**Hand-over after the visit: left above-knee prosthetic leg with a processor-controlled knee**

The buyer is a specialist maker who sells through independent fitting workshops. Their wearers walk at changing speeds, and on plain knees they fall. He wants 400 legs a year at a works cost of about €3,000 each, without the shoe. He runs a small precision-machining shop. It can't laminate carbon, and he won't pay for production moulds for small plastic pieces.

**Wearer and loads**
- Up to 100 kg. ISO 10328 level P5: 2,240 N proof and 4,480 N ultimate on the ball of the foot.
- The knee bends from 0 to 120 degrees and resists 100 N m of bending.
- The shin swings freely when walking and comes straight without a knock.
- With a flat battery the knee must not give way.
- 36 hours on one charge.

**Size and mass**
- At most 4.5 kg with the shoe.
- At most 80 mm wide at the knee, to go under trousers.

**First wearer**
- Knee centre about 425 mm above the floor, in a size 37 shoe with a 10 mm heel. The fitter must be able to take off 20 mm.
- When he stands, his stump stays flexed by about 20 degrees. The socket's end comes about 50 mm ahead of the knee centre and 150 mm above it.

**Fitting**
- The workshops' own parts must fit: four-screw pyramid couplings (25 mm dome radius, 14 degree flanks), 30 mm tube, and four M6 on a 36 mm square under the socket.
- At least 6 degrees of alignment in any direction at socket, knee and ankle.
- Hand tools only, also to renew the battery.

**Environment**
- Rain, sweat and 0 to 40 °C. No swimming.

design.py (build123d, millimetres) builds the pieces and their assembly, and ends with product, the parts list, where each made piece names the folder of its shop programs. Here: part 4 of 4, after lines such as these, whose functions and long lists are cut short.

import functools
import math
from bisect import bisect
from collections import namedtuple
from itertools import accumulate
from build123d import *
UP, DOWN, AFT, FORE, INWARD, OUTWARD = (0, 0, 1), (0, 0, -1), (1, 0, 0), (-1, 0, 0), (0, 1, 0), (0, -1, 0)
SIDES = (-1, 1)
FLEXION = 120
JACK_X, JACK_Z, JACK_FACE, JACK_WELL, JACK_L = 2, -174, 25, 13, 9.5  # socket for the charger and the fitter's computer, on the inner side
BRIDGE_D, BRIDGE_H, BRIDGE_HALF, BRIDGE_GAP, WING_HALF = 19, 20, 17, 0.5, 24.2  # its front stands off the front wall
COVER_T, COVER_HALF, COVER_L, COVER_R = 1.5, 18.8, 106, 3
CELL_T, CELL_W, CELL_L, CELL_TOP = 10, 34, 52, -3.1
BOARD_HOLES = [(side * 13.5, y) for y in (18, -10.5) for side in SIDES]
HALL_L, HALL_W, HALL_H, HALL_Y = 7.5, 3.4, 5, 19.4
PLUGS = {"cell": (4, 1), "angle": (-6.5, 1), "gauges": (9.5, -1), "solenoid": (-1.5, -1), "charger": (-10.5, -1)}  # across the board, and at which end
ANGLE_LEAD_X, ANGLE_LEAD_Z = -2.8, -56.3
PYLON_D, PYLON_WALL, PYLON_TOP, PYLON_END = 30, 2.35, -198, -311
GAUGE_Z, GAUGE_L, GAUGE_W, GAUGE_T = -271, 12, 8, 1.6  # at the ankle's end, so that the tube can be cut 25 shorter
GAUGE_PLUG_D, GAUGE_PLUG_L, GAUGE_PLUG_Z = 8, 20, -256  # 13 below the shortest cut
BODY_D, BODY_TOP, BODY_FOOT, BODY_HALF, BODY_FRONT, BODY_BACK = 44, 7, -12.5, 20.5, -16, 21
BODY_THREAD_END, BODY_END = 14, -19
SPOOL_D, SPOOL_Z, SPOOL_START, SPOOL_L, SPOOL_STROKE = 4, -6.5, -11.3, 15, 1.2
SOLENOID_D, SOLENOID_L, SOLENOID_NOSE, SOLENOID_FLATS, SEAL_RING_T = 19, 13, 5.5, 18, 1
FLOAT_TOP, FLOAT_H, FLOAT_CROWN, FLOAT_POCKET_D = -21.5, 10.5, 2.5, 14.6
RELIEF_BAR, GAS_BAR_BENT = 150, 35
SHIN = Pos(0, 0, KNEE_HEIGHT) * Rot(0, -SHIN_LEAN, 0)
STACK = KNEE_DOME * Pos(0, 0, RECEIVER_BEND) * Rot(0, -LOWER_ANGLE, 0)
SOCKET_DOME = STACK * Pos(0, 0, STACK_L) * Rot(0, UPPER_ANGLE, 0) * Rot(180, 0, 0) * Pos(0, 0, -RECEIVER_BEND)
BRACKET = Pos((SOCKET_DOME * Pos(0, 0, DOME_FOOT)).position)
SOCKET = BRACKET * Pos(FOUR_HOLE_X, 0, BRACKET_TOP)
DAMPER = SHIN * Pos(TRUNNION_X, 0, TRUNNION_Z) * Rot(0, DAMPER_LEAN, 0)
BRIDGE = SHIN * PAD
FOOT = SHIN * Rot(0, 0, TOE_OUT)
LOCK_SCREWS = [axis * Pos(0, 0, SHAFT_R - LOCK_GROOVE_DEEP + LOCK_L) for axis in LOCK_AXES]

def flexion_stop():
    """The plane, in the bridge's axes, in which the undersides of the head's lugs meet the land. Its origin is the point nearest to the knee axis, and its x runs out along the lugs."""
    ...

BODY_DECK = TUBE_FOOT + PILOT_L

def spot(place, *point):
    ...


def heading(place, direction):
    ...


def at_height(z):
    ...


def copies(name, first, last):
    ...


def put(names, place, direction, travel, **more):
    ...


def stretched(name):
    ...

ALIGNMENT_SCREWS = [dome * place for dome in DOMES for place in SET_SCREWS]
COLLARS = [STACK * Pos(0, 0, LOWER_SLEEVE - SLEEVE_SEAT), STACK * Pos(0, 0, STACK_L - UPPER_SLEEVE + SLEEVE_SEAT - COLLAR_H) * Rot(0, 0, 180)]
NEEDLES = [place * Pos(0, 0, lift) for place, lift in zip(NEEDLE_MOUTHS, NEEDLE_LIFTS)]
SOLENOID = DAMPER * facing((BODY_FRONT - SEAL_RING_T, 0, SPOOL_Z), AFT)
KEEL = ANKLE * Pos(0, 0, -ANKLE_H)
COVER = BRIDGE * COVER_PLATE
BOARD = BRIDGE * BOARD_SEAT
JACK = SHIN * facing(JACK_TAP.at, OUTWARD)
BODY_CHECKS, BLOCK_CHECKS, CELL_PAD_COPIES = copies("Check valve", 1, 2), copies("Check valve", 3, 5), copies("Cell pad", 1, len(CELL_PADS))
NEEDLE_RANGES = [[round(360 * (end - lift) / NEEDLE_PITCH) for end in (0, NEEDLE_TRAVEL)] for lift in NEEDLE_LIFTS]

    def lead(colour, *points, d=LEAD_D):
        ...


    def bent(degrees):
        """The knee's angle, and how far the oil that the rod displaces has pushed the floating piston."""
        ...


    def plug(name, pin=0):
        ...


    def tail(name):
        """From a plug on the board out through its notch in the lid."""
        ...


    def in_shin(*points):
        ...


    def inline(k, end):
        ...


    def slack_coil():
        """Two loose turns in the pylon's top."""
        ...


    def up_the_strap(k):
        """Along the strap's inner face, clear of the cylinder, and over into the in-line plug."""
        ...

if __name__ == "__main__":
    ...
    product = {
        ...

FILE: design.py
        # Supply: the cell, 3.7 V, feeds the solenoid (1.7 A for 25 ms, then chopped to 0.35 A, by a MOSFET) and the 3.3 V regulator (30 mA) on the control board.
        # 3.3 V feeds the processor and the motion sensor. Through a second MOSFET, which the processor switches, it feeds the angle sensor (analogue input),
        # both gauge bridges (an amplifier each) and the dividers. Asleep, with that rail off, the knee takes under 20 microamperes; the charger wakes it.
        # The charging socket brings 5 V, 0.3 A to the board's charger, and a serial line by which the fitter zeroes the sensors, sets the thresholds and puts the knee to sleep.
        # No two plugs are alike. The board's five are made on the bench, before the lid goes on; three tails end in sealed in-line plugs. Without power the valve stays shut.
        "cables": [
            *(lead(colour, ("shin", COVER, (-CELL_T / 2, -PLUGS["cell"][0] - 1.2 * pin, CELL_TOP - CELL_L), DOWN), plug("cell", 1.2 * pin), d=1)
              for pin, colour in ((1, "red"), (0, "black"), (-1, "white"))),
            lead("black", ("shin", BRIDGE, (BRIDGE_D + 5, HALL_Y + 0.9, -HALL_H), DOWN), ("shin", COVER, (8.5, COVER_HALF + 2.5, -10), DOWN),
                 ("shin", COVER, (-1, COVER_HALF + 4.3, ANGLE_LEAD_Z + 5), DOWN),
                 *(("shin", COVER, (ANGLE_LEAD_X, y, ANGLE_LEAD_Z), OUTWARD) for y in (COVER_HALF - 0.6, COVER_HALF - 4.5)), plug("angle"), d=1.2),
            lead("red", *tail("solenoid"), *in_shin((-18, -2.7, -136.6, OUTWARD), (-11, -13.5, -133, (1, -1, 1))), *up_the_strap(0), d=1.2),
            lead("red", ("cylinder", DAMPER, (BODY_FRONT - 4, -SOLENOID_D / 2, SPOOL_Z), OUTWARD),
                 *in_shin((-15, -17, -142, UP), (-8, -19.8, -131, (1, 0, 1)), (14, -20, -120, (1, 0, 1))), inline(0, -1), d=1.2),
            lead("grey", *tail("charger"), *in_shin((-15.3, 14.6, -138.6, (1, 1, 0)), (-11.3, 18.8, -132, UP)), *up_the_strap(1)),
            lead("grey", *in_shin((JACK_X + 3.25, JACK_FACE - JACK_L + 1.7, JACK_Z, AFT), (25, 16.5, -152, UP), (20.5, 22, -120, UP)), inline(1, -1)),
            # Both halves of the gauge plug reach 35 or more out of their bores. They are joined outside, and the plug is then pushed down the pylon; its lead draws it out again
            lead("black", *tail("gauges"), *in_shin((-20.5, -12.5, -148, DOWN), (-12.5, -13.5, -176, (0.2, 0, -1)), (-6, -8.5, -197, DOWN), *slack_coil(), (0, 0, GAUGE_PLUG_Z + GAUGE_PLUG_L, DOWN))),
            *(lead("black", *in_shin((side * (PYLON_D / 2 - PYLON_WALL - GAUGE_T), 0, GAUGE_Z + GAUGE_L / 2, (-side, 0, -1)), (side * 8.5, 0, -276, DOWN), (side * 8.5, 0, -306, DOWN),
                                     (side * 4.8, 0, -310, (-side, 0, 0)), (side * 1.1, 0, -306, UP), (side * 1.1, 0, GAUGE_PLUG_Z, UP)), d=1.2) for side in SIDES),
        ],
        # Structural screws, the bridge's screws, pins, needle stops, the cylinder and the rod eye go in with medium thread-lock: the cylinder at 25 N m, alignment screws at 15, the tube clamp at 7, the collars at 6.
        # The socket screws' heads and their sleeves are sealed, to keep the suction.
        # The damper is filled and bled with the rod out, while a depth stop in the gas port holds the floating piston; then it is plugged, and charged with nitrogen.
        "order": [
            {"put": ["Bracket-1"]},
            put("Pyramid-1", SOCKET_DOME, UP, 30), put("Short bolt-1", SOCKET_DOME, DOWN, 45), put("Cotter screw-1", BRACKET, OUTWARD, 40),
            put("Socket-1", SOCKET, UP, 20), put(copies("Floor sleeve", 1, 4), SOCKET, UP, 220), put("Socket anchor-1", SOCKET, UP, 220), put(copies("Socket screw", 1, 4), SOCKET, UP, 230),
            put("Suction valve-1", SOCKET, INWARD, 20), {"put": ["Liner-1"], "from": [-0.05, 0, 1], "travel": 220},
            {"group": "stack", "steps": [
                {"put": ["Spacer tube-1"]},
                {"group": "upper", "steps": [{"put": ["Upper receiver-1"]}, put("Clamp collar-2", STACK, DOWN, 20)]}, put("@upper", STACK, UP, 30),
                {"group": "lower", "steps": [{"put": ["Lower receiver-1"]}, put("Clamp collar-1", STACK, UP, 20)]}, put("@lower", STACK, DOWN, 30),
                *(put(f"Collar screw-{k}", place, INWARD, 20) for k, place in enumerate(COLLARS, 1))]},
            put("@stack", SOCKET_DOME, UP, 30),
            *(put(f"Alignment screw-{k + 1}", ALIGNMENT_SCREWS[k], UP, 14) for k in range(4)),
            {"group": "knee", "steps": [
                {"put": ["Shin frame-1"]},
                *(step for k, side in enumerate(SIDES, 1) for step in (
                    put(f"Needle bearing cup-{k}, Needle bearing rollers-{k}", SHIN, (0, side, 0), 15), put(f"Trunnion bush-{k}", SHIN, (0, side, 0), 15))),
                put("Charging socket-1", JACK, UP, 20), put("Charging socket cap-1", JACK, UP, 8),
                {"group": "damper", "steps": [
                    {"put": ["Valve body-1"]},
                    put([*BODY_CHECKS, "Relief valve-1"], DAMPER, UP, 10), put("Swing valve-1", DAMPER, DOWN, 10), stretched("Cylinder O-ring-1"), stretched("Tube O-ring-1"), stretched("Reservoir O-ring-1"),
                    put("Spool spring-1", SOLENOID, UP, 35), put("Spool-1", SOLENOID, UP, 25), put("Solenoid sealing ring-1", SOLENOID, UP, 10),
                    put("Solenoid-1, Solenoid plunger-1", SOLENOID, UP, 12),
                    {"group": "stance needle", "steps": [{"put": ["Stance needle-1"]}, stretched("Needle O-ring-1")]},
                    put("@stance needle", NEEDLES[0], UP, 22), put("Needle stop-1", NEEDLES[0], UP, 5),
                    {"group": "reservoir", "steps": [
                        {"put": ["Reservoir-1"]},
                        {"group": "floating piston", "steps": [{"put": ["Floating piston-1"]}, stretched("Floating piston O-ring-1")]}, put("@floating piston", DAMPER, UP, 25)]},
                    put("@reservoir", DAMPER, DOWN, 12), put("Pressure tube-1", DAMPER, UP, 10), put("Cylinder-1", DAMPER, UP, 65),
                    {"group": "top", "steps": [
                        {"put": ["Top block-1"]},
                        put(BLOCK_CHECKS, DAMPER, DOWN, 10), stretched("Cylinder O-ring-2"), stretched("Tube O-ring-2"), put("Rod guide bush-1", DAMPER, UP, 25), put("Rod seal-1", DAMPER, UP, 15),
                        put("Gland-1", DAMPER, UP, 12), put("Wiper-1", DAMPER, UP, 8),
                        {"group": "extension needle", "steps": [{"put": ["Extension needle-1"]}, stretched("Needle O-ring-2")]},
                        put("@extension needle", NEEDLES[1], UP, 22), put("Needle stop-2", NEEDLES[1], UP, 5),
                        {"group": "rod", "steps": [{"put": ["Piston-1"]}, stretched("Piston O-ring-1"), stretched("Glide ring-1"), stretched("Guide band-1"),
                                                   put("Piston rod-1", DAMPER, UP, 10), put("Piston screw-1", DAMPER, DOWN, 16)]},
                        put("@rod", DAMPER, DOWN, 90),
                        {"group": "eye", "steps": [{"put": ["Rod eye-1"]}, put("Eye bush-1", DAMPER, INWARD, 15)]}, put("@eye", DAMPER, UP, 12)]},
                    put("@top", DAMPER, UP, 35), put("Fill plug sealing ring-1", DAMPER, INWARD, 5), put("Fill plug-1", DAMPER, INWARD, 10),
                    put("Gas seal ring-1, Gas seal lip-1", DAMPER, DOWN, 5), put("Gas valve-1", DAMPER, DOWN, 10)]},
                put("@damper", DAMPER, UP, 220),
                *(put(f"Trunnion pin-{k}", SHIN, (0, side, 0), 25) for k, side in enumerate(SIDES, 1)),
                {"group": "electronics", "steps": [
                    {"put": ["Inner cover-1"]}, put("Lid gasket-1", COVER, FORE, 10), put("Control board-1", BOARD, UP, 15), put("Battery cell-1", COVER, FORE, 15),
                    {"group": "lid", "steps": [{"put": ["Electronics lid-1"]}, put(CELL_PAD_COPIES, COVER, AFT, 12), put("Sound membrane-1", COVER, FORE, 5)]},
                    put("@lid", COVER, FORE, 15), put(copies("Board screw", 1, len(BOARD_HOLES)), BOARD, UP, 15),
                    {"group": "bridge", "steps": [{"put": ["Stop bridge-1"]}, put("Extension bumper-1", BRIDGE, UP, 10), put("Flexion bumper-1", BRIDGE * Location(flexion_stop()), UP, 10),
                                                  put("Knee angle sensor-1", BRIDGE, AFT, 10)]},
                    put("@bridge", BRIDGE, UP, 25), put(copies("Cover screw", 1, 2), BRIDGE, AFT, 12)]},
                put("@electronics", SHIN, UP, 160), put(copies("Bridge screw", 1, 2), BRIDGE, FORE, 25), put("Solenoid plug-1, Charger plug-1", SHIN, UP, 120),
                {"group": "head", "steps": [{"put": ["Knee head-1"]}, put("Ring magnet-1", SHIN, INWARD, 8), *(put(f"Thrust washer-{k}", SHIN, (0, side, 0), 5) for k, side in enumerate(SIDES, 1))]},
                put("@head", SHIN, UP, 60), put("Knee shaft-1", SHIN, OUTWARD, 70), put(copies("Shaft set screw", 1, 2), SHIN * LOCK_SCREWS[0], UP, 14), put("Clevis bolt-1", SHIN, OUTWARD, 50),
                *(put(f"{name}-{k}", SHIN, (0, side, 0), 15) for k, side in enumerate(SIDES, 1) for name in ("Cap O-ring", "End cap", "Cap screw"))]},
            put("@knee", SHIN, DOWN, 30),
            *(put(f"Alignment screw-{k + 1}", ALIGNMENT_SCREWS[k], UP, 14) for k in range(4, 8)),
            {"group": "pylon", "steps": [{"put": ["Pylon-1"]}, put(copies("Load sensor", 1, 2), SHIN, DOWN, 60), put("Ankle receiver-1", SHIN, DOWN, 40),
                                         {"group": "gauge plug", "steps": [{"put": ["Gauge plug-1"]}, put("Plug sleeve-1", SHIN, UP, 20)]}, put("@gauge plug", SHIN, UP, 60)]},
            put("@pylon", SHIN, DOWN, 45), put("Tube clamp screw-1", SHIN, INWARD, 30),
            {"group": "foot", "steps": [
                {"put": ["Ankle block-1"]}, put("Pyramid-2", FOOT, UP, 30), put("Short bolt-2", FOOT, DOWN, 40), put("Cotter screw-2", FOOT, OUTWARD, 35), put("Keel-1", FOOT, DOWN, 10),
                put(copies("Foot washer", 1, 2), FOOT, DOWN, 10), put(copies("Foot bolt", 1, 2), FOOT, DOWN, 30), put("Heel cushion-1", FOOT, DOWN, 15)]},
            put("@foot", FOOT, DOWN, 30),
            *(put(f"Alignment screw-{k + 1}", ALIGNMENT_SCREWS[k], UP, 14) for k in range(8, 12)),
            # The shell is stretched over the keel, toe first, and the shoe is pulled on and laced
            stretched("Foot shell-1"), {"put": ["Shoe-1", "Shoe outer strap-1", "Shoe inner strap-1"], "in_place": "tied"},
        ],
        "show": [
            {"move": bent(15), "seconds": 0.5}, {"move": bent(0), "seconds": 0.5}, {"move": {"swing valve": SPOOL_STROKE}, "seconds": 0.2},
            {"move": bent(60), "seconds": 0.8}, {"move": {**bent(0), "swing valve": 0}, "seconds": 0.8}, {"move": bent(FLEXION), "seconds": 1.8}, {"move": bent(0), "seconds": 1.4},
        ],
        "stands": False,  # it is worn
        "spec": {
            "grams": 4200,  # an estimate: knee 1.6 kg, socket and liner 0.9 kg, adapters, pylon, foot and shoe 1.7 kg
            "volts": 3.7, "watts": 0.15, "run_hours": 36,
            "loads": [{"on": "Keel-1", "newtons": 2240, "way": heading(SHIN, UP), "at": spot(KEEL, -81, 0, -31.5)},  # proof load for a wearer of 100 kg (ISO 10328 P5), on the ball of the foot
                      {"joint": "knee", "newton_metres": 100},  # 140 bar at 60 degrees, on a lever of 19 mm
                      {"in": "Pressure tube-1", "bar": RELIEF_BAR}, {"in": "Reservoir-1", "bar": GAS_BAR_BENT}],
            "flows": [{"of": "hydraulic oil", "bar": RELIEF_BAR, "in": spot(at_height(BODY_DECK + 2)), "out": spot(at_height((BODY_END + FLOAT_TOP) / 2)), "bore": 1,
                       "open": {"swing valve": SPOOL_STROKE}, "shut": {"swing valve": 0, "stance needle": NEEDLE_RANGES[0][0]}}],
        },
    }
